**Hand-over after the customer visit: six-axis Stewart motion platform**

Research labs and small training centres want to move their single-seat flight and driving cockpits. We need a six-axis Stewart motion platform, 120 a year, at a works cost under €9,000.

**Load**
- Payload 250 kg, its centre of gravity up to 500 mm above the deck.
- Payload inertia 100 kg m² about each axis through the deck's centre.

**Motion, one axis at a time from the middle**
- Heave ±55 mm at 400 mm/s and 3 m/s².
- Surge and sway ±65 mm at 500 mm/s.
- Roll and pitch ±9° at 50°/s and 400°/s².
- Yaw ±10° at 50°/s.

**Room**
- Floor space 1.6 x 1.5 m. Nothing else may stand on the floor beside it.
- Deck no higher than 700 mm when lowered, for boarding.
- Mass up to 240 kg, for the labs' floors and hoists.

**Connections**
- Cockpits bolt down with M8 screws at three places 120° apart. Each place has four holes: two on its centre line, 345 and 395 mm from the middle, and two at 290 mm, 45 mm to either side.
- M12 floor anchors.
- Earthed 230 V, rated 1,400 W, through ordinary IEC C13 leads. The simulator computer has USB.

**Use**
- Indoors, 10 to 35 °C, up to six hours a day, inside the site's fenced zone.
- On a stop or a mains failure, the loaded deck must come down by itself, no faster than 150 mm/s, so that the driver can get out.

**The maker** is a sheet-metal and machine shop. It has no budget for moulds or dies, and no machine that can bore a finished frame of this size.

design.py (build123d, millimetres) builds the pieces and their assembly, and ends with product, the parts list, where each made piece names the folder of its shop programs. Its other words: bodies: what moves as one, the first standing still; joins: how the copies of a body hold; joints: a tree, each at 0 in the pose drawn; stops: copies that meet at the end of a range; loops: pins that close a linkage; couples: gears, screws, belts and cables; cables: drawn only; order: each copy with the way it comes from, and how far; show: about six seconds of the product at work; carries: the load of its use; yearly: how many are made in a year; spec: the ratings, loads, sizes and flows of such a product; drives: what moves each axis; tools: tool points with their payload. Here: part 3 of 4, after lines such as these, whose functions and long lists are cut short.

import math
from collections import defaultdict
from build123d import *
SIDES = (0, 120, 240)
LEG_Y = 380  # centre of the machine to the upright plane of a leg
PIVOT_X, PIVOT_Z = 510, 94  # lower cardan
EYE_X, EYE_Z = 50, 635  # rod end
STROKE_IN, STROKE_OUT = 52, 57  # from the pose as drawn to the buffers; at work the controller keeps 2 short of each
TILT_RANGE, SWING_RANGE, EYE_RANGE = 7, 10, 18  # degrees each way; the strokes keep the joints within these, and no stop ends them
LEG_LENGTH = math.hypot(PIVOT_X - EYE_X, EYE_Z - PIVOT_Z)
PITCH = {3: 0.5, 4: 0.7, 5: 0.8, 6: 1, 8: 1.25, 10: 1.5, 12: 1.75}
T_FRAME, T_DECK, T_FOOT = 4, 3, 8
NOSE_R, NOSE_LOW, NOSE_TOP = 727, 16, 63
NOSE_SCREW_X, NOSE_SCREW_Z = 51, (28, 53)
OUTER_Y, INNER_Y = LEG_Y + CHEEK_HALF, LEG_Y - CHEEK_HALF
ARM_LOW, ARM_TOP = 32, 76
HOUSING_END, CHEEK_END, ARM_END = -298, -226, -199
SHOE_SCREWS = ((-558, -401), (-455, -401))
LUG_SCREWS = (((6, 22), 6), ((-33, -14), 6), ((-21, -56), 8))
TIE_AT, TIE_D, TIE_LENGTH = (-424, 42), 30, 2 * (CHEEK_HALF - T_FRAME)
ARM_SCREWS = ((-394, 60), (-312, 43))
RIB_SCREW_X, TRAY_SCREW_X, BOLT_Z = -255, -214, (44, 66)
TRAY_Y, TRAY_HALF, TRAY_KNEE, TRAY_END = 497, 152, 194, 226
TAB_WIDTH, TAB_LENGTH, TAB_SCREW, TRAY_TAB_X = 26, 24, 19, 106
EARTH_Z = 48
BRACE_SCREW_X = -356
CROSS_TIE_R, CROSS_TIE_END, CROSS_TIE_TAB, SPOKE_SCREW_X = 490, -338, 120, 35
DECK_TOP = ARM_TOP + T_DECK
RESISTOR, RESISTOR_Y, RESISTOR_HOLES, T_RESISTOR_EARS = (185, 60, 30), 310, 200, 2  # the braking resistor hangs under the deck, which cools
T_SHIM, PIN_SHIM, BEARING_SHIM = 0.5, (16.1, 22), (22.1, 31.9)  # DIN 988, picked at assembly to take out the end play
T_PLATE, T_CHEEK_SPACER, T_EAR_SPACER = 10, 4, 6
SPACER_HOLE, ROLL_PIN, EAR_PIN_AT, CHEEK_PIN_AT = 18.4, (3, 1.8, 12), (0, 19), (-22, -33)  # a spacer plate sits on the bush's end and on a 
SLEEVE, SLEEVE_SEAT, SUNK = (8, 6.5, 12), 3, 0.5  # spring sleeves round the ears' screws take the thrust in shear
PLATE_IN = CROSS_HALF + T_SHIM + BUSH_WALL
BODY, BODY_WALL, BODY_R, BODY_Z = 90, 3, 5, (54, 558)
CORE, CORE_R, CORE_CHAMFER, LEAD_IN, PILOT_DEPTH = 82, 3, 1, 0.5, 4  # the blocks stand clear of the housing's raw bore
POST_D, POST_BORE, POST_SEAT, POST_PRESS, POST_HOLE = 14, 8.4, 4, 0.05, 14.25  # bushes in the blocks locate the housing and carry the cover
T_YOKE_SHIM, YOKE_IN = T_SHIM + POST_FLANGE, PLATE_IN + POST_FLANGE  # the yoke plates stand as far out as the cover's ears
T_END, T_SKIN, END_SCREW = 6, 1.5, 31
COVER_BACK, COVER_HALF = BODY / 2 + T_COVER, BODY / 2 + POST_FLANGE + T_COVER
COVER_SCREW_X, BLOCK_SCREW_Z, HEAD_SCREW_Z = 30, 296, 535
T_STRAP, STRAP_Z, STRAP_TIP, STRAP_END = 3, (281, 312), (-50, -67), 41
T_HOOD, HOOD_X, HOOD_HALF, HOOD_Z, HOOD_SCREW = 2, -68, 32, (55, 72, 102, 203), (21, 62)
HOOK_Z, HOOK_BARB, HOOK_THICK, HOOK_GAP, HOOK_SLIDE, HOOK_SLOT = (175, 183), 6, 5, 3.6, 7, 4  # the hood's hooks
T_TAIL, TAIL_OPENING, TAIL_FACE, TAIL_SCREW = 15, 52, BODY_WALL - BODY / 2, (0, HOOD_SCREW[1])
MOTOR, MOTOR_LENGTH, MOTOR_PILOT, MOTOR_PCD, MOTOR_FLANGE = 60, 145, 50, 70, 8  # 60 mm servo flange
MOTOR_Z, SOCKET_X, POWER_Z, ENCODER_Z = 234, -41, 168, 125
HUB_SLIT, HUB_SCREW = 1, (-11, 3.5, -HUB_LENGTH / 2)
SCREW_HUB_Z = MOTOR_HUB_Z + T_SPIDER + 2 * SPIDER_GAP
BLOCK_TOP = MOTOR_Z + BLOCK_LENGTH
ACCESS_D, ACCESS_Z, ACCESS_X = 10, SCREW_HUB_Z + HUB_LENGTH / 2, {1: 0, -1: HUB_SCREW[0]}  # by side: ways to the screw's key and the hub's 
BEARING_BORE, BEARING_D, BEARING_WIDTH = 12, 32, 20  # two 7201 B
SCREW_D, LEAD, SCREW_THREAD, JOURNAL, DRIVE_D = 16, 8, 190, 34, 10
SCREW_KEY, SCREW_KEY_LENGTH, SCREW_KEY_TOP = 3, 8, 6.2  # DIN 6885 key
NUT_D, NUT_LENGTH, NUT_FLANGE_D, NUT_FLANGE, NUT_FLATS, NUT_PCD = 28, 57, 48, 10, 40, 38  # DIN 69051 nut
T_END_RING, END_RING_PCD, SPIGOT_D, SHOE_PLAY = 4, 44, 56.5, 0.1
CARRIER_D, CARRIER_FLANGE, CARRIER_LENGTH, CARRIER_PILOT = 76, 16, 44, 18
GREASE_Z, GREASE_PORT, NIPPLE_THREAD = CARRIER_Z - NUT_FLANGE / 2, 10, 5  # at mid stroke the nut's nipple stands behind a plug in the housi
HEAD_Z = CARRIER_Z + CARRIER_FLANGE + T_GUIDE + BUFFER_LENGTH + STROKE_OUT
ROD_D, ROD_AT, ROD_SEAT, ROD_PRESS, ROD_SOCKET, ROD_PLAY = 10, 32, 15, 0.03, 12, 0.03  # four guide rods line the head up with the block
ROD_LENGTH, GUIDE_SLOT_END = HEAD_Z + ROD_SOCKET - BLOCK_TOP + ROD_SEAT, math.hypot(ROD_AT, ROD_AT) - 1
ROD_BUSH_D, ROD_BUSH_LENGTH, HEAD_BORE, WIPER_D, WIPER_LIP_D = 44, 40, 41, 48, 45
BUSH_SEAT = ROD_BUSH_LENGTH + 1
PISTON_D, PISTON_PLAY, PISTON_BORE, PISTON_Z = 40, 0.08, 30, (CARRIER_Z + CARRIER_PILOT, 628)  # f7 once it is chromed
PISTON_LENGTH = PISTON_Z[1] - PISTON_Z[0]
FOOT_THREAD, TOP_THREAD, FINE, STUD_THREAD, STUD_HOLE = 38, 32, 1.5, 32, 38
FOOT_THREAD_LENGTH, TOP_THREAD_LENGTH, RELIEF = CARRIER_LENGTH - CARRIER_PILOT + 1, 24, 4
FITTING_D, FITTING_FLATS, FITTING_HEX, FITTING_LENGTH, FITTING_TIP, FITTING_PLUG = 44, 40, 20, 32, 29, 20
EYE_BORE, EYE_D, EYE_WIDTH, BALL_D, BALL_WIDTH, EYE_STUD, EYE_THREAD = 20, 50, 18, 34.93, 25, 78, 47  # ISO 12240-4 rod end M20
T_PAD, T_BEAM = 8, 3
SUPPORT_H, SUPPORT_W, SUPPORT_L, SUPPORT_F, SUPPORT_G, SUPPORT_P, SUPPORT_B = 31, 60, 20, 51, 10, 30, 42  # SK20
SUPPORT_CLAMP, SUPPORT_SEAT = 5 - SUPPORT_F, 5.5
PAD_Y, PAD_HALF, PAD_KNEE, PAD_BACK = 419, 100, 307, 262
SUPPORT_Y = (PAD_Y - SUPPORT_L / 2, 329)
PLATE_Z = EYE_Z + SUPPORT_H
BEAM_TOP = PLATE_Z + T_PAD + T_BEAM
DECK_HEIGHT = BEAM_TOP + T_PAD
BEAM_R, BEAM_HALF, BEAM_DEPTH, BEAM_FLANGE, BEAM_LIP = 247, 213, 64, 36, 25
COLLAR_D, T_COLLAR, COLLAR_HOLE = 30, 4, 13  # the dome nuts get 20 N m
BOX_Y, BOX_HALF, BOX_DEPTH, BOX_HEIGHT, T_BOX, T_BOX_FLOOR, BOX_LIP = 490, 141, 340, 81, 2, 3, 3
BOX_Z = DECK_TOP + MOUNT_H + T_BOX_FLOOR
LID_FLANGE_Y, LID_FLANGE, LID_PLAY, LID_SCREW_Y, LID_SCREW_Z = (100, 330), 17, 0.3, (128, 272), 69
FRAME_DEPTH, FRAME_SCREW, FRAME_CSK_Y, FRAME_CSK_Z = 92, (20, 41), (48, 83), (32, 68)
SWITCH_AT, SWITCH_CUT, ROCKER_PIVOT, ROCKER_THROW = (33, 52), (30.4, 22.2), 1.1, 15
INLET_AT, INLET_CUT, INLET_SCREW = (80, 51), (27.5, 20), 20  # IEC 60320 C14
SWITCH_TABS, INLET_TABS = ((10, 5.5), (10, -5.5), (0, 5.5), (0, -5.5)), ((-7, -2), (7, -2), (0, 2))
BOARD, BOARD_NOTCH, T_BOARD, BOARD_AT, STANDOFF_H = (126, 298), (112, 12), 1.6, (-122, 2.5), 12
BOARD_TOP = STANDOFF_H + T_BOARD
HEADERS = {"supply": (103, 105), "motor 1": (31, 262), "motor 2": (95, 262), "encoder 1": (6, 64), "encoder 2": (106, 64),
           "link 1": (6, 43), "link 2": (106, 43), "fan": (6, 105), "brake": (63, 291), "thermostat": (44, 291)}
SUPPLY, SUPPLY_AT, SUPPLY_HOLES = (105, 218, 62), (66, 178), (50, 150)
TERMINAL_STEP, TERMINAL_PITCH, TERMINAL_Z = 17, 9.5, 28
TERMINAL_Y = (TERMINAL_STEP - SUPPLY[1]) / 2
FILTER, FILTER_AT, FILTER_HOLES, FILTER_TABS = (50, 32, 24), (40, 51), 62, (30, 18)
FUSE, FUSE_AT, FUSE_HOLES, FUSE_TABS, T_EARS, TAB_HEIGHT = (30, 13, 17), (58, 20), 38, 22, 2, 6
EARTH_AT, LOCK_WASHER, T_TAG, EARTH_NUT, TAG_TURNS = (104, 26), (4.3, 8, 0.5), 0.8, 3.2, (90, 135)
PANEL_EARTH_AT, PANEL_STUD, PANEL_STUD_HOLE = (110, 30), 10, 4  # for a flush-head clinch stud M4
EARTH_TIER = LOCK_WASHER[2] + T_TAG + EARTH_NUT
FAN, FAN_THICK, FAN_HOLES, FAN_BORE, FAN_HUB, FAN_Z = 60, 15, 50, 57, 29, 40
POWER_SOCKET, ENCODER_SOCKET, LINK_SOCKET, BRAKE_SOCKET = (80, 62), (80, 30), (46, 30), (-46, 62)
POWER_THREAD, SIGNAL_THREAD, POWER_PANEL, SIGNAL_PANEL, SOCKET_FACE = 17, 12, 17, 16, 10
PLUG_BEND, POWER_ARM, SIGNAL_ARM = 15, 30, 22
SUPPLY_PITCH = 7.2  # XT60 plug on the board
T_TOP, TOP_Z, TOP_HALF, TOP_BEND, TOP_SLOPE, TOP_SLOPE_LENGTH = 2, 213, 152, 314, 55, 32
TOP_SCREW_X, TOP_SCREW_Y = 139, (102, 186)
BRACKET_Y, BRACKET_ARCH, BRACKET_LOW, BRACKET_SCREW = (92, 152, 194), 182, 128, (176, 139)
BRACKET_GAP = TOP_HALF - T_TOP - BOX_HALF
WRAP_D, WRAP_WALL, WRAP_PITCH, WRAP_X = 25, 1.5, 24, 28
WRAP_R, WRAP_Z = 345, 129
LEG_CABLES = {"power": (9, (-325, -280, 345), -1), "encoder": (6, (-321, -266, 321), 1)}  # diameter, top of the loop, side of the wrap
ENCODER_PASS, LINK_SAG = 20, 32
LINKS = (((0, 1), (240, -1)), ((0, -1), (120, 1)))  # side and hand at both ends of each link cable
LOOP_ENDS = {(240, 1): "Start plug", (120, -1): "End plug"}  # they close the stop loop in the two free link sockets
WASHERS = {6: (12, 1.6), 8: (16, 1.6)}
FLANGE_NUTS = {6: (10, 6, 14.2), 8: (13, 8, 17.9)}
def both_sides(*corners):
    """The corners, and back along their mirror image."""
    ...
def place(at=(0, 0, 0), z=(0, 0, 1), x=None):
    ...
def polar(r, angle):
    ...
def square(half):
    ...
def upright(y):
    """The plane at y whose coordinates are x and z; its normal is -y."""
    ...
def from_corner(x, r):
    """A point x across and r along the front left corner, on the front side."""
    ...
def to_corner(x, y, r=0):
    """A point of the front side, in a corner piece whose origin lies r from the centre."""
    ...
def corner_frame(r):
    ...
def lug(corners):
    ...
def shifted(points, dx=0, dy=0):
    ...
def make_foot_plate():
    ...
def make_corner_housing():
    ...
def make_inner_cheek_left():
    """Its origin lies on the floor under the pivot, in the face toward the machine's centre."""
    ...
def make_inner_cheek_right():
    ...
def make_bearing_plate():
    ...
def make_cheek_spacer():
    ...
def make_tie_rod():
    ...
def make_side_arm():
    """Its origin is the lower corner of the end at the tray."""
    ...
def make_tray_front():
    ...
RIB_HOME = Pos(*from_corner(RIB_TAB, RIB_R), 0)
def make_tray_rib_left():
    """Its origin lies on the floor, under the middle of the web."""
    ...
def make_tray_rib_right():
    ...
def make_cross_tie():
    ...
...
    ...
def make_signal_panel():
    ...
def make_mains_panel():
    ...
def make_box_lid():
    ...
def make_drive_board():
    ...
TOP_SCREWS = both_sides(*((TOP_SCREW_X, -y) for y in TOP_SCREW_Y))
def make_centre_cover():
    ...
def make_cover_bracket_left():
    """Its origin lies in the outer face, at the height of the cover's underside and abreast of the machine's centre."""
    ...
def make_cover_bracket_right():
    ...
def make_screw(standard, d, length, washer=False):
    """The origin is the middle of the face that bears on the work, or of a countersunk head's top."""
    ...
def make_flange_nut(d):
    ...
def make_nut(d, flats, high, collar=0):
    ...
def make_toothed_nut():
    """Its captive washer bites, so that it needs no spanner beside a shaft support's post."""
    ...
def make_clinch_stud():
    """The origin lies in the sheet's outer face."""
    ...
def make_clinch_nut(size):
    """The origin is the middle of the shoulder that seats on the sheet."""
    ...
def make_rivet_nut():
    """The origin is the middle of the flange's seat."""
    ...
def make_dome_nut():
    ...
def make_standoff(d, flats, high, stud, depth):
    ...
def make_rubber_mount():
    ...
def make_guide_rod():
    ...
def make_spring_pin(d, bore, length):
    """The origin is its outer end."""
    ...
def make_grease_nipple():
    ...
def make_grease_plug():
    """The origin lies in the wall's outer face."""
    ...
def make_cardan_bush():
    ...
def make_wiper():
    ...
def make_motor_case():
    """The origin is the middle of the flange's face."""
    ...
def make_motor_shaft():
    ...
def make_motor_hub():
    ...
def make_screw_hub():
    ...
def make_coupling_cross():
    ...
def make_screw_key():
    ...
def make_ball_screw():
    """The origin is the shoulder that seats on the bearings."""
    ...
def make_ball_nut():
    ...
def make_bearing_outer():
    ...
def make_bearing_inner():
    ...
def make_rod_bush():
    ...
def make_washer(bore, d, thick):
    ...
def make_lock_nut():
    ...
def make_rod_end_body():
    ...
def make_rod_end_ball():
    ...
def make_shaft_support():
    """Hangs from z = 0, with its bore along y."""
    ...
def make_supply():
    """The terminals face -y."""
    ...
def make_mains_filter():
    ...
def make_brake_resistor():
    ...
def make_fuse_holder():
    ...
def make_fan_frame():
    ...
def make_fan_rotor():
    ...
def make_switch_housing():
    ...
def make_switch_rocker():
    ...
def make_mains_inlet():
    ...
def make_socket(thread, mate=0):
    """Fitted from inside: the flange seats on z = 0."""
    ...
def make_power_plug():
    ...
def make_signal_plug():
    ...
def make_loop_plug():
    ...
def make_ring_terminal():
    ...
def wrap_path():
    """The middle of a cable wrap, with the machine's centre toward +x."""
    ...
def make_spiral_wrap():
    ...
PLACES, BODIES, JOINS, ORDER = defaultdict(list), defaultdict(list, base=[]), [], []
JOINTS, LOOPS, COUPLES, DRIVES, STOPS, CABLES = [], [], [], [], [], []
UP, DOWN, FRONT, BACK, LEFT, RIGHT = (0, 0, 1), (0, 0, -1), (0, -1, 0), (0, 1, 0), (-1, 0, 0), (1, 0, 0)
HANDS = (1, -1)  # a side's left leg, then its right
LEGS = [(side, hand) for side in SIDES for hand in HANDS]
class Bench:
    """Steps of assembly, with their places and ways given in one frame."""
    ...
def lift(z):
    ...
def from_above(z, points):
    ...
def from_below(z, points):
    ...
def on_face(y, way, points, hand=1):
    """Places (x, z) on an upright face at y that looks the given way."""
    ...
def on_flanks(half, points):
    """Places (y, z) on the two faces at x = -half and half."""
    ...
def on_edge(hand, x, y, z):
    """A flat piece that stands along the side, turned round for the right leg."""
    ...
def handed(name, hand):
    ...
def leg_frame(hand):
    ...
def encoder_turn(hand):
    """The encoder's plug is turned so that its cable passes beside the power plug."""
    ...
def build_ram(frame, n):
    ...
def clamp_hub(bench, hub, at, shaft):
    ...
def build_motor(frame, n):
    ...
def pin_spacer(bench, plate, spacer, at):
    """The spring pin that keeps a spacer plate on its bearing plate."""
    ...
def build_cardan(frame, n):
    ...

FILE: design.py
def build_leg(side, hand, n):
    frame = Rot(0, 0, side) * leg_frame(hand)
    leg, top, tail = Bench(frame, f"barrel {n}"), BODY_Z[1], BODY_Z[0]
    rotor, piston = leg.at(Location(), f"rotor {n}"), leg.at(Location(), f"piston {n}")
    block = leg.put("Bearing block", lift(MOTOR_Z))
    seat = lift(BLOCK_TOP - BEARING_WIDTH)
    leg.put("Bearing shim", seat * lift(-T_SHIM), UP, 25)
    leg.unit(("Bearing outer rings", seat), ("Bearing inner rings", seat, rotor.body), UP, 25)
    ring = leg.put("End ring", lift(BLOCK_TOP), UP, 10)
    leg.drive("Countersunk screw M4x12", from_above(BLOCK_TOP + T_END_RING, RING_SCREWS))
    lower = leg.put("Buffer", lift(BLOCK_TOP), UP, 15)
    JOINS.extend([rod, block, "press"] for rod in leg.drive("Guide rod", from_above(BLOCK_TOP - ROD_SEAT, square(ROD_AT)), 45))
    ram, screw, carrier, upper = build_ram(frame, n)
    leg.take(ram, f"ram {n}", UP, 250)
    rotor.put("Lock nut", seat, DOWN, 75)
    JOINS.append([rotor.put("Screw key", place((0, SCREW_KEY_TOP, ACCESS_Z), BACK), BACK, 45), screw, "press"])
    at = place((0, 0, SCREW_HUB_Z), DOWN)
    clamp_hub(rotor, rotor.put("Screw hub", at, DOWN, 60), at, screw)
    leg.take(build_motor(frame, n), f"motor {n}", DOWN, 45)
    leg.drive("Cap screw M5x20", from_below(MOTOR_Z - MOTOR_FLANGE, MOTOR_SCREWS), 165)
    guide = Bench(frame, leg.body)
    head = guide.put("Guide head", lift(HEAD_Z))
    JOINS.extend([[guide.put("Rod bush", lift(HEAD_Z + BUSH_SEAT - ROD_BUSH_LENGTH), DOWN, 45), head, "press"], [lower, ring, "press"]])
    leg.take(guide, f"head {n}", UP, 120)
    leg.put("End plate", lift(top), UP, 75)
    leg.put("Wiper", lift(top), UP, 75)
    leg.put("Wiper plate", lift(top + T_END), UP, 70)
    leg.drive("Button screw M5x16", from_above(top + T_END + T_SKIN, square(END_SCREW)), 85)
    housing = leg.put("Leg housing", lift(tail), DOWN, 475)
    for core, z in ((block, BLOCK_SCREW_Z), (head, HEAD_SCREW_Z)):
        places = [place((x, s * (CORE / 2 - POST_SEAT), z), (0, s, 0)) for s in (-1, 1) for x in (-COVER_SCREW_X, COVER_SCREW_X)]
        JOINS.extend([bush, core, "press"] for bush in leg.drive("Housing bush", places, 15))
    JOINS.append([*leg.drive("Grease plug", [place((-BODY / 2, 0, GREASE_Z), LEFT)], 15), housing, "snap"])
    piston.put("Rod fitting", lift(PISTON_Z[1]), UP, 25)
    eye = Bench(frame, piston.body)
    _, ball = eye.unit(("Rod end body", lift(LEG_LENGTH)), ("Rod end ball", place((0, 0, LEG_LENGTH), RIGHT), "platform"))
    for name, way in (("Short spacer", RIGHT), ("Long spacer", LEFT)):
        JOINS.append([eye.put(name, place((0, 0, LEG_LENGTH), way) * lift(BALL_WIDTH / 2), way, 20, "platform"), ball, "press"])
    eye.put("Jam nut", lift(PISTON_Z[1] + FITTING_LENGTH), DOWN, 45)
    leg.take(eye, f"eye {n}", UP, 35)
    leg.put("Tail frame", lift(tail), DOWN, 20)
    leg.drive("Countersunk screw M3x10", [place((-BODY / 2, *TAIL_SCREW), LEFT)])
    leg.put("End plate", lift(tail - T_END), DOWN, 10)
    leg.put("Tail lid", lift(tail - T_END - T_SKIN), DOWN, 10)
    leg.drive("Button screw M5x16", from_below(tail - T_END - T_SKIN, square(END_SCREW)))
    leg.drive("Power plug", [place((SOCKET_X, 0, POWER_Z), LEFT, UP)], 20)
    leg.drive("Signal plug", [place((SOCKET_X, 0, ENCODER_Z), LEFT, tuple(encoder_turn(hand)))], 20)
    leg.put("Hood", Location(), travel=[(0, 0, HOOK_SLIDE), (-35, 0, 0)])
    leg.drive("Button screw M4x12", [place((-BODY / 2 - T_HOOD, y, z), LEFT) for y, z in HOOD_SCREWS], 40)
    cover = leg.put("Leg cover", Location(), RIGHT, 90)
    leg.put("Strap", lift(BLOCK_SCREW_Z), LEFT, 115)
    for s in (-1, 1):
        leg.drive("Button screw M8x30", [place((x, s * (COVER_HALF + T_STRAP * (z == BLOCK_SCREW_Z)), z), (0, s, 0)) for x, z in COVER_SCREWS], 35)
    cardan, plates = build_cardan(frame, n)
    leg.take(cardan, f"cardan {n}", DOWN, 85)
    for s, plate in plates.items():
        places = on_face(s * COVER_HALF, (0, s, 0), EAR_SCREWS)
        JOINS.extend([sleeve, piece, "press"] for sleeve in leg.drive("Ear sleeve", [at * lift(-SUNK) for at in places], 20) for piece in (cover, plate))
        leg.drive("Sems screw M6x25", places)
    hang_leg(Bench(Rot(0, 0, side), "base", leg.steps), hand, n)
    leg.joint(f"tilt {n}", "hinge", "base", f"cross {n}", (0, 0, 0), RIGHT, range=[-TILT_RANGE, TILT_RANGE])
    leg.joint(f"swing {n}", "hinge", f"cross {n}", leg.body, (0, 0, 0), BACK, range=[-SWING_RANGE, SWING_RANGE])
    leg.joint(f"leg {n}", "slide", leg.body, piston.body, (0, 0, HEAD_SCREW_Z), UP, range=[-STROKE_IN, STROKE_OUT])
    leg.joint(f"rotor {n}", "hinge", leg.body, rotor.body, (0, 0, BLOCK_TOP - BEARING_WIDTH / 2), UP)
    STOPS.extend([{"joint": f"leg {n}", "at": -STROKE_IN, "between": [carrier, lower]}, {"joint": f"leg {n}", "at": STROKE_OUT, "between": [upper, head]}])
    if n == 1:
        leg.joint("rod end", "ball", piston.body, "platform", (0, 0, LEG_LENGTH), RIGHT, range=[-EYE_RANGE, EYE_RANGE])
    else:
        LOOPS.append({"between": [piston.body, "platform"], "type": "ball", "at": leg.point((0, 0, LEG_LENGTH)), "axis": leg.way(RIGHT)})
    return leg


def cheek_screws(bench, y, way, hand):
    for size, name in ((6, "Sems screw M6x16"), (8, "Sems screw M8x20")):
        bench.drive(name, on_face(y, way, lug([at for at, d in LUG_SCREWS if d == size]), hand))
    bench.drive("Sems screw M8x20", on_face(y, way, [TIE_AT], hand))


def hang_leg(bench, hand, n):
    """The plates and the inner cheek that a leg turns in."""
    for s in (-1, 1):
        pivot = lambda reach: on_edge(hand, -PIVOT_X, s * reach - LEG_Y, PIVOT_Z)
        bearing = Bench(bench.frame)
        plate = bearing.put("Bearing plate", pivot(PLATE_IN + T_PLATE / 2))
        JOINS.append([*bearing.drive("Cardan bush", [place((-hand * PIVOT_X, s * PLATE_IN - LEG_Y, PIVOT_Z), (0, -s, 0))], 15), plate, "press"])
        spacer = bearing.put("Cheek spacer", pivot(PLATE_IN + T_PLATE + T_CHEEK_SPACER / 2), (0, s, 0), 10)
        pin_spacer(bearing, plate, spacer, *on_face(s * (PLATE_IN + T_PLATE + T_CHEEK_SPACER) - LEG_Y, (0, s, 0), lug([CHEEK_PIN_AT]), hand))
        bench.take(bearing, f"bearing {n}{'ab'[s > 0]}", (0, s, 0), 25)
    bench.put("Tie rod", place((hand * TIE_AT[0], T_FRAME - OUTER_Y, TIE_AT[1]), BACK), BACK, 100)
    bench.put(handed("Inner cheek", hand), Pos(-hand * PIVOT_X, -INNER_Y, 0), BACK, 25)
    cheek_screws(bench, -INNER_Y, BACK, hand)


def build_corners():
    for side in SIDES:
        corner = Bench(Rot(0, 0, side) * corner_frame(NOSE_R), steps=ORDER)
        corner.put("Foot plate", Location())
        corner.put("Corner housing", Location())
        corner.drive("Sems screw M6x12", from_above(T_FOOT + T_FRAME, both_sides(*(to_corner(x, y, NOSE_R) for x, y in SHOE_SCREWS))), 140)
    for n, (side, hand) in enumerate(LEGS, 1):
        base = Bench(Rot(0, 0, side), steps=ORDER)
        base.take(build_leg(side, hand, n), f"actuator {n}", UP, 140)
        cheek_screws(base, -OUTER_Y, FRONT, hand)
        nose = base.at(Rot(0, 0, 60 * (1 - hand)) * corner_frame(NOSE_R))
        nose.bolt("Sems screw M8x20", "Flange nut M8", on_face(0, FRONT, [(NOSE_SCREW_X, z) for z in NOSE_SCREW_Z], hand), 2 * T_FRAME)


def build_base():
    t, sides = T_FRAME, [Bench(Rot(0, 0, side), steps=ORDER) for side in SIDES]
    for base in sides:
        tie = base.at(corner_frame(CROSS_TIE_R))
        tie.clinch("Cross tie", Location(), 6, from_below(ARM_TOP - 2 * t, both_sides((SPOKE_SCREW_X, TAB_SCREW))), DOWN, 5)
    for base in sides:
        for hand in HANDS:
            nut = from_below(ARM_TOP - t, [(hand * RIB_SCREW[0], RIB_SCREW[1])])
            base.clinch(handed("Tray rib", hand), Pos(hand * RIB_HOME.position.X, RIB_HOME.position.Y), 6, nut, (hand, 0, 0), 160)
            base.bolt("Sems screw M6x20", "Flange nut M6", on_face(t - INNER_Y, BACK, [(BRACE_SCREW_X, z) for z in BOLT_Z], hand), 3 * t)
            base.put("Side arm", on_edge(hand, ARM_END, -OUTER_Y - t / 2, ARM_LOW), FRONT, 30)
            base.bolt("Sems screw M6x16", "Flange nut M6", on_face(-OUTER_Y - t, FRONT, ARM_SCREWS, hand), 2 * t)
            base.bolt("Sems screw M8x20", "Flange nut M8", on_face(-OUTER_Y - t, FRONT, [(RIB_SCREW_X, z) for z in BOLT_Z], hand), 2 * t)
        base.clinch("Tray front", Pos(0, -TRAY_Y), 6, from_below(ARM_TOP - t, both_sides((TRAY_TAB_X, TAB_SCREW - TRAY_Y))), FRONT)
        base.bolt("Sems screw M8x20", "Flange nut M8", on_face(-OUTER_Y - 2 * t, FRONT, both_sides(*((TRAY_SCREW_X, z) for z in BOLT_Z))), 2 * t)
    stud = place((0, t - TRAY_Y, EARTH_Z), BACK)
    sides[2].bolt("Earth screw M8x30", "Flange nut M8", [stud], t)
    sides[2].drive("Flange nut M8", [stud * place((0, 0, -t - FLANGE_NUTS[8][1]), DOWN)], 30)
    centre, riveted = sides[0], Bench(Location())
    frame = riveted.clinch("Centre frame", lift(ARM_TOP - t), 6, from_below(ARM_TOP - t, WING_SCREWS))
    JOINS.extend([nut, frame, "crimp"] for nut in riveted.drive("Rivet nut M8", from_below(ARM_TOP - t, RIVET_NUTS)))
    centre.take(riveted, "centre frame", UP, 40)
    centre.drive("Button screw M6x12", from_above(ARM_TOP, round_the_machine(both_sides(SPOKE_SCREW))))
    for n, base in enumerate(sides, 1):
        deck = Bench(base.frame)
        sheet = deck.clinch("Deck", Pos(0, -TRAY_Y, ARM_TOP), 6, from_below(ARM_TOP, FRONT_MOUNTS))
        JOINS.extend([nut, sheet, "press"] for nut in deck.drive("Clinch nut M5", from_above(DECK_TOP, RESISTOR_SCREWS), 8))
        deck.put("Brake resistor", place((0, -RESISTOR_Y, ARM_TOP), DOWN), DOWN, 20)
        deck.drive("Cap screw M5x10", from_below(ARM_TOP - T_RESISTOR_EARS, RESISTOR_SCREWS), 45)
        base.take(deck, f"deck {n}", travel=[(0, 0, RESISTOR[2] + 6), (0, -330, 0)])
        base.drive("Button screw M6x12", from_above(DECK_TOP, DECK_SCREWS))
        base.drive("Rubber mount", from_above(DECK_TOP, FRONT_MOUNTS))


BOX_HOME = Pos(0, -BOX_Y, BOX_Z)
REAR_SOCKETS = {"power": (POWER_SOCKET, SOCKET_FACE + 4), "encoder": (ENCODER_SOCKET, SOCKET_FACE), "link": (LINK_SOCKET, SOCKET_FACE)}
BRAKE_PLUG = (BRAKE_SOCKET[0], BOX_DEPTH - T_BOX + REAR_SOCKETS["power"][1], BRAKE_SOCKET[1])


def earth_tag(bench, travel):
    bench.put("Earth lock washer", Location(), UP, travel)
    bench.put("Ring terminal", lift(LOCK_WASHER[2]), UP, travel)
    bench.put("Earth nut M4", lift(LOCK_WASHER[2] + T_TAG), UP, travel)


def build_box(side, n):
    t, box = T_BOX, Bench(Rot(0, 0, side) * BOX_HOME)
    box.clinch("Box floor", Location(), 4, from_below(-T_BOX_FLOOR, FLOOR_NUTS))
    for hand in HANDS:
        nuts = [place((hand * (t - BOX_HALF), *COVER_FIXING), (hand, 0, 0)), *on_face(BOX_DEPTH - 2 * t, FRONT, REAR_SCREWS, -hand)]
        box.clinch(handed("Box side", hand), Pos(-hand * BOX_HALF, 0), 4, nuts)
    box.drive("Button screw M4x8", from_above(t, WALL_SCREWS), 90)
    wall, rear = Bench(box.frame), BOX_DEPTH - t
    wall.clinch("Box rear", upright(BOX_DEPTH).location, 4, on_face(BOX_DEPTH, BACK, FAN_SCREWS))
    fan = place((0, rear, FAN_Z), FRONT)
    wall.unit(("Fan frame", fan), ("Fan rotor", fan, f"fan {n}"), FRONT)
    wall.joint(f"fan {n}", "hinge", "base", f"fan {n}", (0, rear - FAN_THICK / 2, FAN_Z), FRONT)
    wall.drive("Button screw M4x20", on_face(rear - FAN_THICK, FRONT, FAN_SCREWS))
    for kind, nut, points in (("Power", "Power", both_sides(POWER_SOCKET)), ("Brake", "Power", [BRAKE_SOCKET]), ("Signal", "Signal", both_sides(ENCODER_SOCKET, LINK_SOCKET))):
        wall.step([wall.copy(f"{kind} socket", at) for at in on_face(rear, BACK, points)], FRONT, 30)
        wall.drive(f"{nut} socket nut", on_face(BOX_DEPTH, BACK, points), 20)
    box.take(wall, f"rear {n}", BACK)
    box.drive("Button screw M4x8", on_face(BOX_DEPTH, BACK, both_sides(*REAR_SCREWS)))
    box.drive("Board standoff", from_above(0, STANDOFFS), 90)
    box.put("Drive board", Pos(*BOARD_AT, STANDOFF_H), UP, 75)
    box.drive("Button screw M3x6", from_above(BOARD_TOP, STANDOFFS), 80)
    box.put("Mains filter", Pos(*FILTER_AT), UP, 85)
    box.drive("Button screw M4x8", from_above(1, FILTER_SCREWS), 90)
    box.put("Fuse holder", Pos(*FUSE_AT), UP, 85)
    box.drive("Button screw M3x6", from_above(T_EARS, FUSE_SCREWS), 90)
    box.drive("Earth stud M4x16", from_below(-T_BOX_FLOOR, [EARTH_AT]))
    for k, turn in enumerate(TAG_TURNS):  # the inlet's earth lies lowest, under a nut of its own
        earth_tag(box.at(Pos(*EARTH_AT, k * EARTH_TIER) * Rot(0, 0, turn)), 85)
    box.put("Power supply", Pos(*SUPPLY_AT), UP, 85)
    box.drive("Button screw M4x8", from_below(-T_BOX_FLOOR, SUPPLY_SCREWS))
    box.put("Box frame", Location(), FRONT, 100)
    box.drive("Button screw M4x6", on_flanks(BOX_HALF, [FRAME_SCREW]))
    box.drive("Countersunk screw M3x6", on_flanks(BOX_HALF, FRAME_CSK))
    box.put("Signal panel", upright(0).location, FRONT)
    mains, switch = Bench(box.frame), upright(0).location * Pos(*SWITCH_AT)
    panel = mains.clinch("Mains panel", upright(0).location, 3, on_face(t, BACK, INLET_SCREWS))
    stud = place((PANEL_EARTH_AT[0], 0, PANEL_EARTH_AT[1]), BACK, LEFT)
    JOINS.append([mains.put("Panel earth stud M4x10", stud, FRONT, 15), panel, "press"])
    earth_tag(mains.at(stud * lift(t)), 15)
    pair = mains.unit(("Switch housing", switch), ("Switch rocker", switch * lift(ROCKER_PIVOT), f"rocker {n}"), FRONT, 35)
    mains.joint(f"mains switch {n}", "hinge", "base", f"rocker {n}", (SWITCH_AT[0], -ROCKER_PIVOT, SWITCH_AT[1]), UP, range=[0, ROCKER_THROW], holds_by=pair)
    JOINS.append([pair[0], panel, "snap"])
    mains.put("Mains inlet", upright(0).location * Pos(*INLET_AT), FRONT)
    mains.drive("Button screw M3x8", on_face(-3, FRONT, INLET_SCREWS))
    box.take(mains, f"mains {n}", FRONT, 35)
    box.drive("Button screw M4x6", on_face(0, FRONT, both_sides(*PANEL_SCREWS)))
    return box


def build_boxes():
    for n, side in enumerate(SIDES, 1):
        base = Bench(Rot(0, 0, side), steps=ORDER)
        box = base.at(BOX_HOME)
        base.take(build_box(side, n), f"box {n}", travel=[(0, 0, 8), (0, -380, 0)])
        box.drive("Button screw M6x10", from_above(T_BOX, BOX_MOUNTS), 95)
        box.clinch("Box lid", lift(BOX_HEIGHT), 4, on_flanks(2 * T_BOX + LID_PLAY - BOX_HALF, LID_SCREWS))
        for hand in HANDS:
            box.drive("Button screw M4x8", [place((hand * BOX_HALF, y, z), (hand, 0, 0)) for y, z in LID_SCREWS], [(hand * 20, 0, 0), (0, -300, 0)])
        fixing = [(-BRACKET_SCREW[0], BRACKET_SCREW[1])]
        base.drive("Bracket spacer", on_flanks(BOX_HALF, fixing), 20)
        for hand in HANDS:
            nuts = from_below(TOP_Z - 2 * T_TOP, [(-hand * TOP_SCREW_X, -y) for y in TOP_SCREW_Y])
            base.clinch(handed("Cover bracket", hand), Pos(-hand * TOP_HALF, 0, TOP_Z - T_TOP), 5, nuts, UP, 90)
        base.drive("Button screw M4x6", on_flanks(TOP_HALF, fixing))
        for kind, ((x, z), reach) in REAR_SOCKETS.items():
            for hand in HANDS:
                name = {"power": "Power plug", "link": LOOP_ENDS.get((side, hand))}.get(kind) or "Signal plug"
                box.drive(name, [place((-hand * x, BOX_DEPTH - T_BOX + reach, z), BACK, DOWN if kind == "link" else (-hand, 0, 0))], 20)
        box.drive("Brake plug", [place(BRAKE_PLUG, BACK, RIGHT)], 20)
    for side, hand in LEGS:
        corner = Bench(Rot(0, 0, side + 60 * (1 - hand)) * corner_frame(WRAP_R))
        ORDER.append({"put": [corner.copy("Spiral wrap", place((hand * WRAP_X, 0, 0), RIGHT, BACK))], "in_place": "wound"})
    centre = Bench(Location(), steps=ORDER)
    centre.put("Centre cover", lift(TOP_Z - T_TOP), UP, 80)
    centre.drive("Cap screw M5x10", from_above(TOP_Z, round_the_machine(TOP_SCREWS)))

def build_top():
    top, home = Bench(Location(), "platform"), Pos(0, -PAD_Y)
    corners = [top.at(Rot(0, 0, side)) for side in SIDES]
    for corner in corners:
        corner.put("Lower plate", home * lift(PLATE_Z))
    for corner in corners:
        corner.put("Beam", corner_frame(BEAM_R) * lift(BEAM_TOP), (*from_corner(0, 1), 0), 60)
    for n, corner in enumerate(corners, 1):
        corner.put("Corner sheet", home * lift(PLATE_Z + T_PAD), UP, 75)
        corner.put("Pad", home * lift(BEAM_TOP))
        corner.bolt("Countersunk screw M6x30", "Lock nut M6", from_above(DECK_HEIGHT, BEAM_SCREWS), DECK_HEIGHT - PLATE_Z, [(0, 0, -20), (0, 150, 0)])
        corner.bolt("Countersunk screw M6x30", "Lock nut M6", from_above(DECK_HEIGHT, EDGE_SCREWS), DECK_HEIGHT - PLATE_Z)
        for k, (x, y) in enumerate(both_sides(*((EYE_X, -y) for y in SUPPORT_Y))):
            support = Bench(corner.frame * Pos(x, y, PLATE_Z) * Rot(0, 0, 180 * (x > 0)), top.body)
            support.put("Shaft support", Location())
            support.drive("Cap screw M5x20", [place((SUPPORT_SEAT - SUPPORT_P / 2, 0, SUPPORT_CLAMP), LEFT)])
            corner.take(support, f"support {n}{'abcd'[k]}", DOWN, 60)
        corner.bolt("Countersunk screw M6x40", "Toothed nut M6", from_above(DECK_HEIGHT, SUPPORT_SCREWS), DECK_HEIGHT - PLATE_Z + SUPPORT_G)
    Bench(Location(), steps=ORDER).take(top, "top frame", UP, 60)
    outer, inner = -SUPPORT_Y[0] - SUPPORT_L / 2, -SUPPORT_Y[1] + SUPPORT_L / 2
    for side, hand in LEGS:
        eye = Bench(Rot(0, 0, side) * Pos(-hand * EYE_X, 0, EYE_Z), top.body, ORDER)
        ends = [place((0, outer, 0), FRONT), place((0, inner, 0), BACK)]
        eye.drive("Pin collar", ends[1:], 200)
        eye.put("Eye pin", place((0, (outer + inner) / 2, 0), BACK), FRONT, 120)
        eye.drive("Pin collar", ends[:1], 200)
        eye.drive("Dome nut", [end * lift(T_COLLAR) for end in ends], 200)


def lay(d, finish, *parts):
    CABLES.append({"d": d, "finish": finish, "through": [point for part in parts for point in part]})


def plug_end(kind, hand):
    """Where a cable enters its plug on the rear of a box, and its direction there."""
    (x, z), reach = REAR_SOCKETS[kind]
    y = BOX_DEPTH - T_BOX + reach + PLUG_BEND
    if kind == "link":
        return (-hand * x, y, z - SIGNAL_ARM), UP
    return (-hand * (x + (POWER_ARM if kind == "power" else SIGNAL_ARM)), y, z), (hand, 0, 0)


def lay_leg_cables():
    path, bend = wrap_path(), SOCKET_X - PLUG_BEND
    for n, (side, hand) in enumerate(LEGS, 1):
        base = Bench(Rot(0, 0, side))
        leg, wrap = base.at(leg_frame(hand), f"barrel {n}"), base.at(Rot(0, 0, 60 * (1 - hand)) * corner_frame(WRAP_R))
        turn = encoder_turn(hand)
        starts = {"power": [((bend, 0, POWER_Z + POWER_ARM), UP)],
                  "encoder": [(tuple(Vector(bend, 0, ENCODER_Z) + turn * SIGNAL_ARM), tuple(turn)), ((bend, hand * ENCODER_PASS, HOOD_Z[3] - 25), UP), ((bend, hand * ENCODER_PASS, HOOD_Z[3]), UP)]}
        for kind, (d, (x, y, z), flank) in LEG_CABLES.items():
            aside = flank * ((WRAP_D - d) / 2 - WRAP_WALL)
            inside = [((hand * (WRAP_X + aside), p.X, p.Y), (0, v.X, v.Y)) for p, v in ((path @ (k / 8), path % (k / 8)) for k in range(9))]
            lay(d, "#6b6d70 rubber", leg.through(*starts[kind]), base.through(((hand * x, y, z), (hand * 0.3, 1, 0))), wrap.through(*inside), base.at(BOX_HOME).through(plug_end(kind, hand)))
    for (a, left), (b, right) in LINKS:
        start, end = (Bench(Rot(0, 0, side) * BOX_HOME).point(plug_end("link", hand)[0]) for side, hand in ((a, left), (b, right)))
        across, middle = Vector(end) - Vector(start), (Vector(start) + Vector(end)) / 2 - Vector(0, 0, LINK_SAG)
        lay(6, "black rubber", Bench(Location()).through((start, DOWN), (tuple(middle), tuple(across)), (end, UP)))


def lay_brake_cable(base):
    """From its plug down through the centre frame's opening, and under the deck to the resistor."""
    x, y, z = BRAKE_PLUG
    start, low, end = (x + POWER_ARM, y + PLUG_BEND - BOX_Y, z + BOX_Z), ARM_TOP - 20, RESISTOR[0] / 2
    lay(8, "black rubber", base.through((start, RIGHT), ((12, start[1], start[2] - 30), DOWN), ((12, start[1], low + 30), DOWN), ((12, start[1] - 30, low), FRONT),
                                        ((end + 35, 35 - RESISTOR_Y, low), FRONT), ((end, -RESISTOR_Y, low), LEFT)))


def lay_box_wires(box):
    header = lambda name, dx=0, dy=0: (BOARD_AT[0] + HEADERS[name][0] + dx, BOARD_AT[1] + HEADERS[name][1] + dy, BOARD_TOP)
    terminal = lambda k: (SUPPLY_AT[0] + (k - 4) * TERMINAL_PITCH, SUPPLY_AT[1] + TERMINAL_Y, TERMINAL_Z)
    live, neutral, earth = ((INLET_AT[0] + x, 24, INLET_AT[1] + z) for x, z in INLET_TABS)
    switch = [(SWITCH_AT[0] + x, 26, SWITCH_AT[1] + z) for x, z in SWITCH_TABS]
    tabs = [(x, y, FILTER[2] + 8) for x, y in grid(FILTER_AT, FILTER_TABS)]
    rings = [(*shifted([polar(18, turn)], *EARTH_AT)[0], k * EARTH_TIER + LOCK_WASHER[2] + 2.6) for k, turn in enumerate(TAG_TURNS)]
    fuse = [(x, y, FUSE[2] + TAB_HEIGHT) for x, y in shifted(both_sides((FUSE_TABS / 2, 0)), *FUSE_AT)]
    rear = BOX_DEPTH - T_BOX - 11
    socket = lambda x, z: ((x, rear, z), BACK)
    brown, blue, green, red, black, grey = (f"{colour} plastic" for colour in ("brown", "blue", "green", "red", "black", "grey"))

    def arch(d, finish, a, b, top):
        middle = (Vector(a) + Vector(b)) / 2
        lay(d, finish, box.through((a, UP), ((middle.X, middle.Y, top), (b[0] - a[0], b[1] - a[1], 0)), (b, DOWN)))

    def wire(d, finish, *points):
        lay(d, finish, box.through(*points))

    wire(3, brown, (live, BACK), ((71, 34, 42), DOWN), (fuse[0], DOWN))
    wire(3, brown, (fuse[1], UP), ((52, 36, 46), UP), (switch[0], FRONT))
    wire(3, blue, (neutral, BACK), ((65, 44, 47), LEFT), (switch[1], FRONT))
    wire(3, brown, (switch[2], BACK), (tabs[1], DOWN))
    wire(3, blue, (switch[3], BACK), (tabs[0], DOWN))
    arch(3, brown, tabs[3], terminal(8), 54)
    arch(3, blue, tabs[2], terminal(7), 64)
    wire(3, green, (earth, BACK), ((96, 61, 28), DOWN), (rings[0], FRONT))
    wire(3, green, (rings[1], (*polar(1, TAG_TURNS[1]), 0)), ((83, 48, 30), UP), ((78, 63, 50), BACK), (terminal(6), DOWN))
    tag = (PANEL_EARTH_AT[0] - 18, T_BOX + LOCK_WASHER[2] + 2.6, PANEL_EARTH_AT[1])
    wire(3, green, (tag, LEFT), ((82, 17, 33), BACK), ((88, 42, 58), BACK), ((80, 66, 58), (-0.3, 1, 0)), (terminal(6), DOWN))
    for finish, k, side, top in ((red, 0, 1, 54), (black, 3, -1, 64)):
        wire(4.2, finish, (terminal(k), UP), ((8, terminal(k)[1], top), LEFT), (header("supply", dy=side * SUPPLY_PITCH / 2), DOWN))
    x, z = POWER_SOCKET
    wire(7, black, (header("motor 1"), UP), ((-x, rear - 25, z), BACK), socket(-x, z))
    wire(7, black, (header("motor 2"), UP), ((0, 296, z), (1, 0.5, 0)), ((x - 25, rear - 25, z), RIGHT), socket(x, z))
    wire(6, black, (header("brake"), UP), socket(*BRAKE_SOCKET))
    wire(2.5, grey, (header("thermostat"), UP), socket(BRAKE_SOCKET[0], BRAKE_SOCKET[1] - 4.5))
    for name, (x, z), high in (("encoder", ENCODER_SOCKET, 40), ("link", LINK_SOCKET, 46)):
        left, right = header(f"{name} 1"), header(f"{name} 2")
        wire(4, grey, (left, UP), ((left[0], left[1] + 35, high), BACK), ((left[0], 280, high), BACK), ((-x - 18, rear - 20, high - 6), RIGHT), socket(-x, z))
        wire(4, grey, (right, UP), ((7, right[1] + 45, high), BACK), ((7, 290, high), BACK), ((x - 18, rear - 18, high - 6), RIGHT), socket(x, z))
    for finish, dy, z in ((red, -1.25, 47), (black, 1.25, 45)):
        wire(1.4, finish, (header("fan", dy=dy), UP), ((-108, 140, z + 8), BACK), ((-59, 250, z), BACK), ((-40, 300, z), BACK), ((-FAN / 2, BOX_DEPTH - T_BOX - FAN_THICK / 2, z), RIGHT))


build_corners()
build_base()
build_boxes()
build_top()
lay_leg_cables()
for side in SIDES:
    lay_box_wires(Bench(Rot(0, 0, side) * BOX_HOME))
    lay_brake_cable(Bench(Rot(0, 0, side)))


def copies(name, piece):
    return [at * piece for at in PLACES[name]]


if __name__ == "__main__":
    assembly = Compound(children=[
        *copies("Foot plate", make_foot_plate()),  # Foot plate
        *copies("Corner housing", make_corner_housing()),  # Corner housing
        *copies("Inner cheek left", make_inner_cheek_left()),  # Inner cheek left
        *copies("Inner cheek right", make_inner_cheek_right()),  # Inner cheek right
        *copies("Bearing plate", make_bearing_plate()),  # Bearing plate
        *copies("Cheek spacer", make_cheek_spacer()),  # Cheek spacer
        *copies("Tie rod", make_tie_rod()),  # Tie rod
        *copies("Side arm", make_side_arm()),  # Side arm
        *copies("Tray front", make_tray_front()),  # Tray front
        *copies("Tray rib left", make_tray_rib_left()),  # Tray rib left
        *copies("Tray rib right", make_tray_rib_right()),  # Tray rib right
        *copies("Cross tie", make_cross_tie()),  # Cross tie
        *copies("Centre frame", make_centre_frame()),  # Centre frame
        *copies("Deck", make_deck()),  # Deck
        *copies("Cross block", make_cross_block()),  # Cross block
        *copies("Long pin", make_long_pin()),  # Long pin
        *copies("Short pin", make_short_pin()),  # Short pin
        *copies("Yoke plate", make_yoke_plate()),  # Yoke plate
        *copies("Ear spacer", make_ear_spacer()),  # Ear spacer
        *copies("Leg cover", make_leg_cover()),  # Leg cover
        *copies("Strap", make_strap()),  # Strap
        *copies("Hood", make_hood()),  # Hood
        *copies("Leg housing", make_leg_housing()),  # Leg housing
        *copies("End plate", make_end_plate()),  # End plate
        *copies("Wiper plate", make_wiper_plate()),  # Wiper plate
        *copies("Tail lid", make_tail_lid()),  # Tail lid
        *copies("Tail frame", make_tail_frame()),  # Tail frame
        *copies("Bearing block", make_bearing_block()),  # Bearing block
        *copies("Guide head", make_guide_head()),  # Guide head
        *copies("Housing bush", make_housing_bush()),  # Housing bush
        *copies("End ring", make_end_ring()),  # End ring
        *copies("Nut carrier", make_nut_carrier()),  # Nut carrier
        *copies("Guide shoe", make_guide_shoe()),  # Guide shoe
        *copies("Buffer", make_buffer()),  # Buffer
        *copies("Piston", make_piston()),  # Piston
        *copies("Rod fitting", make_rod_fitting()),  # Rod fitting
        *copies("Pad", make_pad()),  # Pad
        *copies("Lower plate", make_lower_plate()),  # Lower plate
        *copies("Corner sheet", make_corner_sheet()),  # Corner sheet
        *copies("Beam", make_beam()),  # Beam
        *copies("Eye pin", make_eye_pin()),  # Eye pin
        *copies("Short spacer", make_short_spacer()),  # Short spacer
        *copies("Long spacer", make_long_spacer()),  # Long spacer
        *copies("Pin collar", make_pin_collar()),  # Pin collar
        *copies("Box floor", make_box_floor()),  # Box floor
        *copies("Box side left", make_box_side_left()),  # Box side left
        *copies("Box side right", make_box_side_right()),  # Box side right
        *copies("Box rear", make_box_rear()),  # Box rear
        *copies("Box frame", make_box_frame()),  # Box frame
        *copies("Signal panel", make_signal_panel()),  # Signal panel
        *copies("Mains panel", make_mains_panel()),  # Mains panel
        *copies("Box lid", make_box_lid()),  # Box lid
        *copies("Drive board", make_drive_board()),  # Drive board
        *copies("Centre cover", make_centre_cover()),  # Centre cover
        *copies("Cover bracket left", make_cover_bracket_left()),  # Cover bracket left
        *copies("Cover bracket right", make_cover_bracket_right()),  # Cover bracket right
        *copies("Motor case", make_motor_case()),  # Motor case
        *copies("Motor shaft", make_motor_shaft()),  # Motor shaft
        *copies("Motor hub", make_motor_hub()),  # Motor hub
        *copies("Screw hub", make_screw_hub()),  # Screw hub
        *copies("Coupling cross", make_coupling_cross()),  # Coupling cross
        *copies("Screw key", make_screw_key()),  # Screw key
        *copies("Ball screw", make_ball_screw()),  # Ball screw
        *copies("Ball nut", make_ball_nut()),  # Ball nut
        *copies("Grease nipple", make_grease_nipple()),  # Grease nipple
        *copies("Grease plug", make_grease_plug()),  # Grease plug
        *copies("Guide rod", make_guide_rod()),  # Guide rod
        *copies("Bearing outer rings", make_bearing_outer()),  # Bearing outer rings
        *copies("Bearing inner rings", make_bearing_inner()),  # Bearing inner rings
        *copies("Bearing shim", make_washer(*BEARING_SHIM, T_SHIM)),  # Bearing shim
        *copies("Pin shim", make_washer(*PIN_SHIM, T_SHIM)),  # Pin shim
        *copies("Yoke shim", make_washer(*PIN_SHIM, T_YOKE_SHIM)),  # Yoke shim
        *copies("Lock nut", make_lock_nut()),  # Lock nut
        *copies("Rod bush", make_rod_bush()),  # Rod bush
        *copies("Wiper", make_wiper()),  # Wiper
        *copies("Cardan bush", make_cardan_bush()),  # Cardan bush
        *copies("Spacer pin", make_spring_pin(*ROLL_PIN)),  # Spacer pin
        *copies("Ear sleeve", make_spring_pin(*SLEEVE)),  # Ear sleeve
        *copies("Rod end body", make_rod_end_body()),  # Rod end body
        *copies("Rod end ball", make_rod_end_ball()),  # Rod end ball
        *copies("Jam nut", make_nut(20, 30, 10)),  # Jam nut
        *copies("Shaft support", make_shaft_support()),  # Shaft support
        *copies("Dome nut", make_dome_nut()),  # Dome nut
        *copies("Power supply", make_supply()),  # Power supply
        *copies("Mains filter", make_mains_filter()),  # Mains filter
        *copies("Fuse holder", make_fuse_holder()),  # Fuse holder
        *copies("Brake resistor", make_brake_resistor()),  # Brake resistor
        *copies("Fan frame", make_fan_frame()),  # Fan frame
        *copies("Fan rotor", make_fan_rotor()),  # Fan rotor
        *copies("Switch housing", make_switch_housing()),  # Switch housing
        *copies("Switch rocker", make_switch_rocker()),  # Switch rocker
        *copies("Mains inlet", make_mains_inlet()),  # Mains inlet
        *copies("Ring terminal", make_ring_terminal()),  # Ring terminal
        *copies("Power socket", make_socket(POWER_PANEL)),  # Power socket
        *copies("Brake socket", make_socket(POWER_PANEL)),  # Brake socket
        *copies("Signal socket", make_socket(SIGNAL_PANEL, SIGNAL_THREAD)),  # Signal socket
        *copies("Power socket nut", make_nut(POWER_PANEL, 21, 3)),  # Power socket nut
        *copies("Signal socket nut", make_nut(SIGNAL_PANEL, 19, 3)),  # Signal socket nut
        *copies("Power plug", make_power_plug()),  # Power plug
        *copies("Brake plug", make_power_plug()),  # Brake plug
        *copies("Signal plug", make_signal_plug()),  # Signal plug
        *copies("Start plug", make_loop_plug()),  # Start plug
        *copies("End plug", make_loop_plug()),  # End plug
        *copies("Spiral wrap", make_spiral_wrap()),  # Spiral wrap
        *copies("Board standoff", make_standoff(3, 5.5, STANDOFF_H, 6, 6)),  # Board standoff
        *copies("Rubber mount", make_rubber_mount()),  # Rubber mount
        *copies("Bracket spacer", make_standoff(4, 7, BRACKET_GAP, 6, 6)),  # Bracket spacer
        *copies("Sems screw M6x12", make_screw("ISO4762", 6, 12, washer=True)),  # Sems screw M6x12
        *copies("Sems screw M6x16", make_screw("ISO4762", 6, 16, washer=True)),  # Sems screw M6x16
        *copies("Sems screw M6x20", make_screw("ISO4762", 6, 20, washer=True)),  # Sems screw M6x20
        *copies("Sems screw M6x25", make_screw("ISO4762", 6, 25, washer=True)),  # Sems screw M6x25
        *copies("Sems screw M8x20", make_screw("ISO4762", 8, 20, washer=True)),  # Sems screw M8x20
        *copies("Cap screw M3x10", make_screw("ISO4762", 3, 10)),  # Cap screw M3x10
        *copies("Cap screw M4x20", make_screw("ISO4762", 4, 20)),  # Cap screw M4x20
        *copies("Cap screw M5x10", make_screw("ISO4762", 5, 10)),  # Cap screw M5x10
        *copies("Cap screw M5x20", make_screw("ISO4762", 5, 20)),  # Cap screw M5x20
        *copies("Earth screw M8x30", make_screw("ISO4762", 8, 30)),  # Earth screw M8x30
        *copies("Button screw M3x6", make_screw("ISO7380", 3, 6)),  # Button screw M3x6
        *copies("Button screw M3x8", make_screw("ISO7380", 3, 8)),  # Button screw M3x8
        *copies("Button screw M4x6", make_screw("ISO7380", 4, 6)),  # Button screw M4x6
        *copies("Button screw M4x8", make_screw("ISO7380", 4, 8)),  # Button screw M4x8
        *copies("Button screw M4x12", make_screw("ISO7380", 4, 12)),  # Button screw M4x12
        *copies("Button screw M4x20", make_screw("ISO7380", 4, 20)),  # Button screw M4x20
        *copies("Button screw M5x16", make_screw("ISO7380", 5, 16)),  # Button screw M5x16
        *copies("Button screw M6x10", make_screw("ISO7380", 6, 10)),  # Button screw M6x10
        *copies("Button screw M6x12", make_screw("ISO7380", 6, 12)),  # Button screw M6x12
        *copies("Button screw M8x30", make_screw("ISO7380", 8, 30)),  # Button screw M8x30
        *copies("Countersunk screw M3x6", make_screw("ISO10642", 3, 6)),  # Countersunk screw M3x6
        *copies("Countersunk screw M3x10", make_screw("ISO10642", 3, 10)),  # Countersunk screw M3x10
        *copies("Countersunk screw M4x12", make_screw("ISO10642", 4, 12)),  # Countersunk screw M4x12
        *copies("Countersunk screw M6x30", make_screw("ISO10642", 6, 30)),  # Countersunk screw M6x30
        *copies("Countersunk screw M6x40", make_screw("ISO10642", 6, 40)),  # Countersunk screw M6x40
        *copies("Earth stud M4x16", make_screw("ISO7380", 4, 16)),  # Earth stud M4x16
        *copies("Panel earth stud M4x10", make_clinch_stud()),  # Panel earth stud M4x10
        *copies("Earth lock washer", make_washer(*LOCK_WASHER)),  # Earth lock washer
        *copies("Earth nut M4", make_nut(4, 7, EARTH_NUT)),  # Earth nut M4
        *copies("Rivet nut M8", make_rivet_nut()),  # Rivet nut M8
        *copies("Clinch nut M3", make_clinch_nut(3)),  # Clinch nut M3
        *copies("Clinch nut M4", make_clinch_nut(4)),  # Clinch nut M4
        *copies("Clinch nut M5", make_clinch_nut(5)),  # Clinch nut M5
        *copies("Clinch nut M6", make_clinch_nut(6)),  # Clinch nut M6
        *copies("Flange nut M6", make_flange_nut(6)),  # Flange nut M6
        *copies("Flange nut M8", make_flange_nut(8)),  # Flange nut M8
        *copies("Toothed nut M6", make_toothed_nut()),  # Toothed nut M6
        *copies("Lock nut M6", make_nut(6, 10, 5.2, 1.8)),  # Lock nut M6
    ])


# ---------------------------------------------------------------- product
STEEL, SHEET, ALU, STAINLESS, POM = "mild steel S235", "steel DC01", "aluminium 6061-T6", "stainless steel 303", "acetal (POM)"
BLACK, BLUE, BRIGHT = "#303234 paint", "#3fb2e8 paint", "stainless steel"


def thread(male, d, start, end, pitch=None):
    """From and to are points, or heights on the piece's axis."""
    start, end = (list(p) if isinstance(p, tuple) else [0, 0, p] for p in (start, end))
    return {"male": male, "d": d, "pitch": pitch or PITCH[d], "from": start, "to": end}


def made(material, finish, *names, threads=()):
    return {name: {"folder": name.lower().replace(" ", "_"), "material": material, "finish": finish, **({"threads": threads} if threads else {})} for name in names}


def bought(name, material, finish, grams, *threads):
    return {"bought": name, "material": material, "finish": finish, "grams": grams, **({"threads": list(threads)} if threads else {})}


def standard(kind, norm, finish, *sizes):
    return {f"{kind} {size}": {"bought": f"{norm} {size}", "finish": finish} for size in sizes}


def sems(d, length, grams):
    name = f"sems screw M{d}x{length} with captive washer, ISO 10644, A4-80"
    return {f"Sems screw M{d}x{length}": bought(name, "stainless steel", BRIGHT, grams, thread(True, d, 0, WASHERS[d][1] - length))}


SERVO = "servo motor 60 mm flange, 48 V, 600 W, 1.91 N m, 3000 rpm, with 17-bit encoder"
BALL_SCREW = "ball screw and nut 16 x 8, thread 190 long, 10.8 kN, ends machined"
COUPLING = "backlash-free jaw coupling 30 x 35, 12.5 N m"
MOTOR_HALF = f"clamping hub, bore 14 with keyway, and 98 ShA spider of a {COUPLING}"
HUB_THREAD = thread(False, 3, *((HUB_SCREW[0], y, HUB_SCREW[2]) for y in (-HUB_SLIT / 2, -8)))
BEARINGS = "angular contact bearings 7201 B 2RS, matched pair, 12 x 32 x 20"
ROD_END = "rod end SA20, M20 x 1.5 male, PTFE-lined, bore 20, 42 kN"
BOX_FAN = "axial fan 60 x 60 x 15, 12 V, 28 m3/h"
SWITCH = "red lit mains rocker switch, 2-pole, 16 A 250 V, snap-in 30.2 x 22.2"
PIECES = {
    **made(STEEL, BLACK, "Foot plate", "Corner housing", "Inner cheek left", "Inner cheek right", "Bearing plate", "Side arm", "Tray front", "Tray rib left", "Tray rib right",
           "Cross tie", "Centre frame", "Deck", "Yoke plate", "Leg cover", "Strap", "Pad", "Lower plate", "Corner sheet", "Beam"),
    **made(SHEET, BLACK, "Hood", "Wiper plate", "Tail lid", "Box floor", "Box side left", "Box side right", "Box rear", "Box frame", "Signal panel", "Mains panel", "Box lid", "Centre cover", "Cover bracket left", "Cover bracket right"),
    **made(STEEL, BLUE, "Cheek spacer", "Ear spacer", "End plate", "Tie rod"),
    **made(ALU, "aluminium", "Tail frame", "Bearing block", "Guide head"),
    **made("aluminium 6063-T6", BLACK, "Leg housing"),
    **made("alloy steel 42CrMo4", "blackened steel", "Cross block", "Eye pin"),
    **made("case-hardening steel 16MnCr5", "steel", "Long pin", "Short pin"),
    **made(STEEL, "zinc steel", "End ring"),
    **made(POM, "white plastic", "Guide shoe"),
    **made("TPU", "#c8922c plastic", "Buffer"),
    **made(ALU, "aluminium", "Nut carrier", threads=[thread(False, FOOT_THREAD, CARRIER_LENGTH, CARRIER_PILOT + RELIEF, FINE)]),
    **made("steel C45", "chrome", "Piston", threads=[thread(True, FOOT_THREAD, 0, FOOT_THREAD_LENGTH - RELIEF, FINE),
                                                    thread(False, TOP_THREAD, PISTON_LENGTH, PISTON_LENGTH - TOP_THREAD_LENGTH + RELIEF, FINE)]),
    **made(STAINLESS, BRIGHT, "Rod fitting", threads=[thread(True, TOP_THREAD, -FITTING_PLUG, -RELIEF, FINE), thread(False, EYE_BORE, FITTING_LENGTH, FITTING_LENGTH - STUD_THREAD, FINE)]),
    **made(STAINLESS, BRIGHT, "Short spacer", "Long spacer", "Pin collar", "Housing bush"),
    **made("FR4", "#1c6b3c plastic", "Drive board"),
    "Motor case": bought(SERVO, "aluminium and steel", "black paint", 1605, thread(True, POWER_THREAD, (SOCKET_X, 0, POWER_Z - MOTOR_Z), (SOCKET_X + 10, 0, POWER_Z - MOTOR_Z), 1),
                         thread(False, SIGNAL_THREAD, (SOCKET_X, 0, ENCODER_Z - MOTOR_Z), (SOCKET_X + 9, 0, ENCODER_Z - MOTOR_Z), 1)),
    "Motor shaft": bought(SERVO, "steel", "steel", 145),
    "Motor hub": bought(MOTOR_HALF, "aluminium", "aluminium", 19, HUB_THREAD),
    "Coupling cross": bought(MOTOR_HALF, "TPU", "red plastic", 4.6),
    "Screw hub": bought(f"clamping hub, bore 10 with keyway, of a {COUPLING}", "aluminium", "aluminium", 21, HUB_THREAD),
    "Screw key": bought("parallel key DIN 6885 A 3 x 3 x 8", "steel C45", "steel", 0.5),
    "Ball screw": bought(BALL_SCREW, "hardened steel", "steel", 330, thread(True, BEARING_BORE, -JOURNAL, 1 - BEARING_WIDTH, 1)),
    "Ball nut": bought(BALL_SCREW, "hardened steel", "steel", 230, thread(False, 6, *((x - NUT_FLATS / 2, 0, -NUT_FLANGE / 2) for x in (0, NIPPLE_THREAD + 2)))),
    "Grease nipple": bought("flush grease nipple DIN 3405 A M6", "steel", "zinc steel", 1.6, thread(True, 6, 0, -NIPPLE_THREAD)),
    "Grease plug": bought("blind grommet for a 10 hole in a 3 wall, head 13", "rubber NBR", "black rubber", 0.5),
    "Guide rod": bought(f"hardened and ground shaft 10 h6, cut to {ROD_LENGTH} -0.2, chamfered", "hardened steel", "steel", 134),
    "Bearing outer rings": bought(BEARINGS, "bearing steel", "steel", 52),
    "Bearing inner rings": bought(BEARINGS, "bearing steel", "steel", 22),
    "Lock nut": bought("bearing lock nut M12 x 1, self-locking, 19 across flats", "steel", "blackened steel", 12, thread(False, BEARING_BORE, 0, -8, 1)),
    "Bearing shim": bought("shim ring DIN 988, 22 x 32 x 0.5", "steel", "steel", 1.6),
    "Pin shim": bought("shim ring DIN 988, 16 x 22 x 0.5", "steel", "steel", 0.7),
    "Yoke shim": bought("shim ring DIN 988, 16 x 22 x 1.5", "steel", "steel", 2.1),
    "Rod bush": bought("wrapped composite bush 40 x 44 x 40", "steel, bronze and PTFE", "bronze", 80),
    "Wiper": bought("rod wiper 40 x 48 x 6, polyurethane", "rubber", "black rubber", 4),
    "Cardan bush": bought("flanged composite bush 16 x 18 x 12, flange 24", "steel, bronze and PTFE", "bronze", 6),
    "Spacer pin": bought("slotted spring pin ISO 8752 3 x 12, heavy duty", "spring steel", "blackened steel", 0.4),
    "Ear sleeve": bought("slotted spring pin ISO 13337 8 x 12, light duty", "spring steel", "blackened steel", 1.6),
    "Rod end body": bought(ROD_END, "zinc steel", "chrome", 246, thread(True, EYE_BORE, -EYE_STUD, EYE_THREAD - EYE_STUD, FINE)),
    "Rod end ball": bought(ROD_END, "bearing steel", "chrome", 94),
    "Jam nut": {"bought": "ISO4035 M20x1.5", "finish": BRIGHT},
    "Shaft support": bought("shaft support SK20, bore 20, centre height 31", "aluminium", "#3a3c3f paint", 70, thread(False, 5, (0.75, 0, SUPPORT_CLAMP), (SUPPORT_P / 2, 0, SUPPORT_CLAMP))),
    "Dome nut": {"bought": "DIN1587 M12", "finish": "chrome"},
    "Power supply": bought("enclosed power supply 100-240 V to 48 V, 13 A, 250% for 5 s, with fan", "aluminium", "aluminium", 1400,
                           *(thread(False, 4, (x, y, 0), (x, y, 6)) for x, y in grid((0, 0), SUPPLY_HOLES))),
    "Mains filter": bought("mains filter 250 V 10 A", "tinned steel", "zinc steel", 75),
    "Fuse holder": bought("covered fuse holder 5 x 20 with fuse T10A 250 V, 6.3 mm tabs", "PA66", "black plastic", 9),
    "Brake resistor": bought("braking resistor 1.5 ohm 300 W, aluminium-clad, 215 x 60 x 30, with thermal switch 120 C and lead", "aluminium", "black paint", 680),
    "Fan frame": bought(BOX_FAN, "PBT", "black plastic", 28),
    "Fan rotor": bought(BOX_FAN, "PBT", "black plastic", 14),
    "Switch housing": bought(SWITCH, "PA66", "black plastic", 12),
    "Switch rocker": bought(SWITCH, "PC", "#8e1c1c plastic", 3),
    "Mains inlet": bought("IEC appliance inlet C14, 10 A, screwed, 6.3 mm tabs", "PA66", "black plastic", 11),

    "Ring terminal": bought("insulated ring terminal M4, 1.5 mm2", "tinned copper", "zinc steel", 1),
    "Power socket": bought("M17 panel socket, 4-pole, 20 A, keyed", "nickel-plated brass", "nickel", 22, thread(True, POWER_PANEL, 0, SOCKET_FACE + 4, 1)),
    "Brake socket": bought("M17 panel socket, 4-pole, 20 A, second keying", "nickel-plated brass", "nickel", 22, thread(True, POWER_PANEL, 0, SOCKET_FACE + 4, 1)),
    "Signal socket": bought("M12 panel socket, 8-pole, A-coded, M16 fixing", "nickel-plated brass", "nickel", 16, thread(True, SIGNAL_PANEL, 0, SOCKET_FACE, FINE),
                            thread(False, SIGNAL_THREAD, SOCKET_FACE, 1, 1)),
    "Power socket nut": bought("panel nut M17 x 1", "nickel-plated brass", "nickel", 4, thread(False, POWER_PANEL, 0, 3, 1)),
    "Signal socket nut": bought("panel nut M16 x 1.5", "nickel-plated brass", "nickel", 3, thread(False, SIGNAL_PANEL, 0, 3, FINE)),
    "Power plug": bought("M17 angled cable plug, 4-pole, 20 A, keyed", "zinc and PA66", "black plastic", 45, thread(False, POWER_THREAD, -8, 0, 1)),
    "Brake plug": bought("M17 angled cable plug, 4-pole, 20 A, second keying", "zinc and PA66", "black plastic", 45, thread(False, POWER_THREAD, -8, 0, 1)),
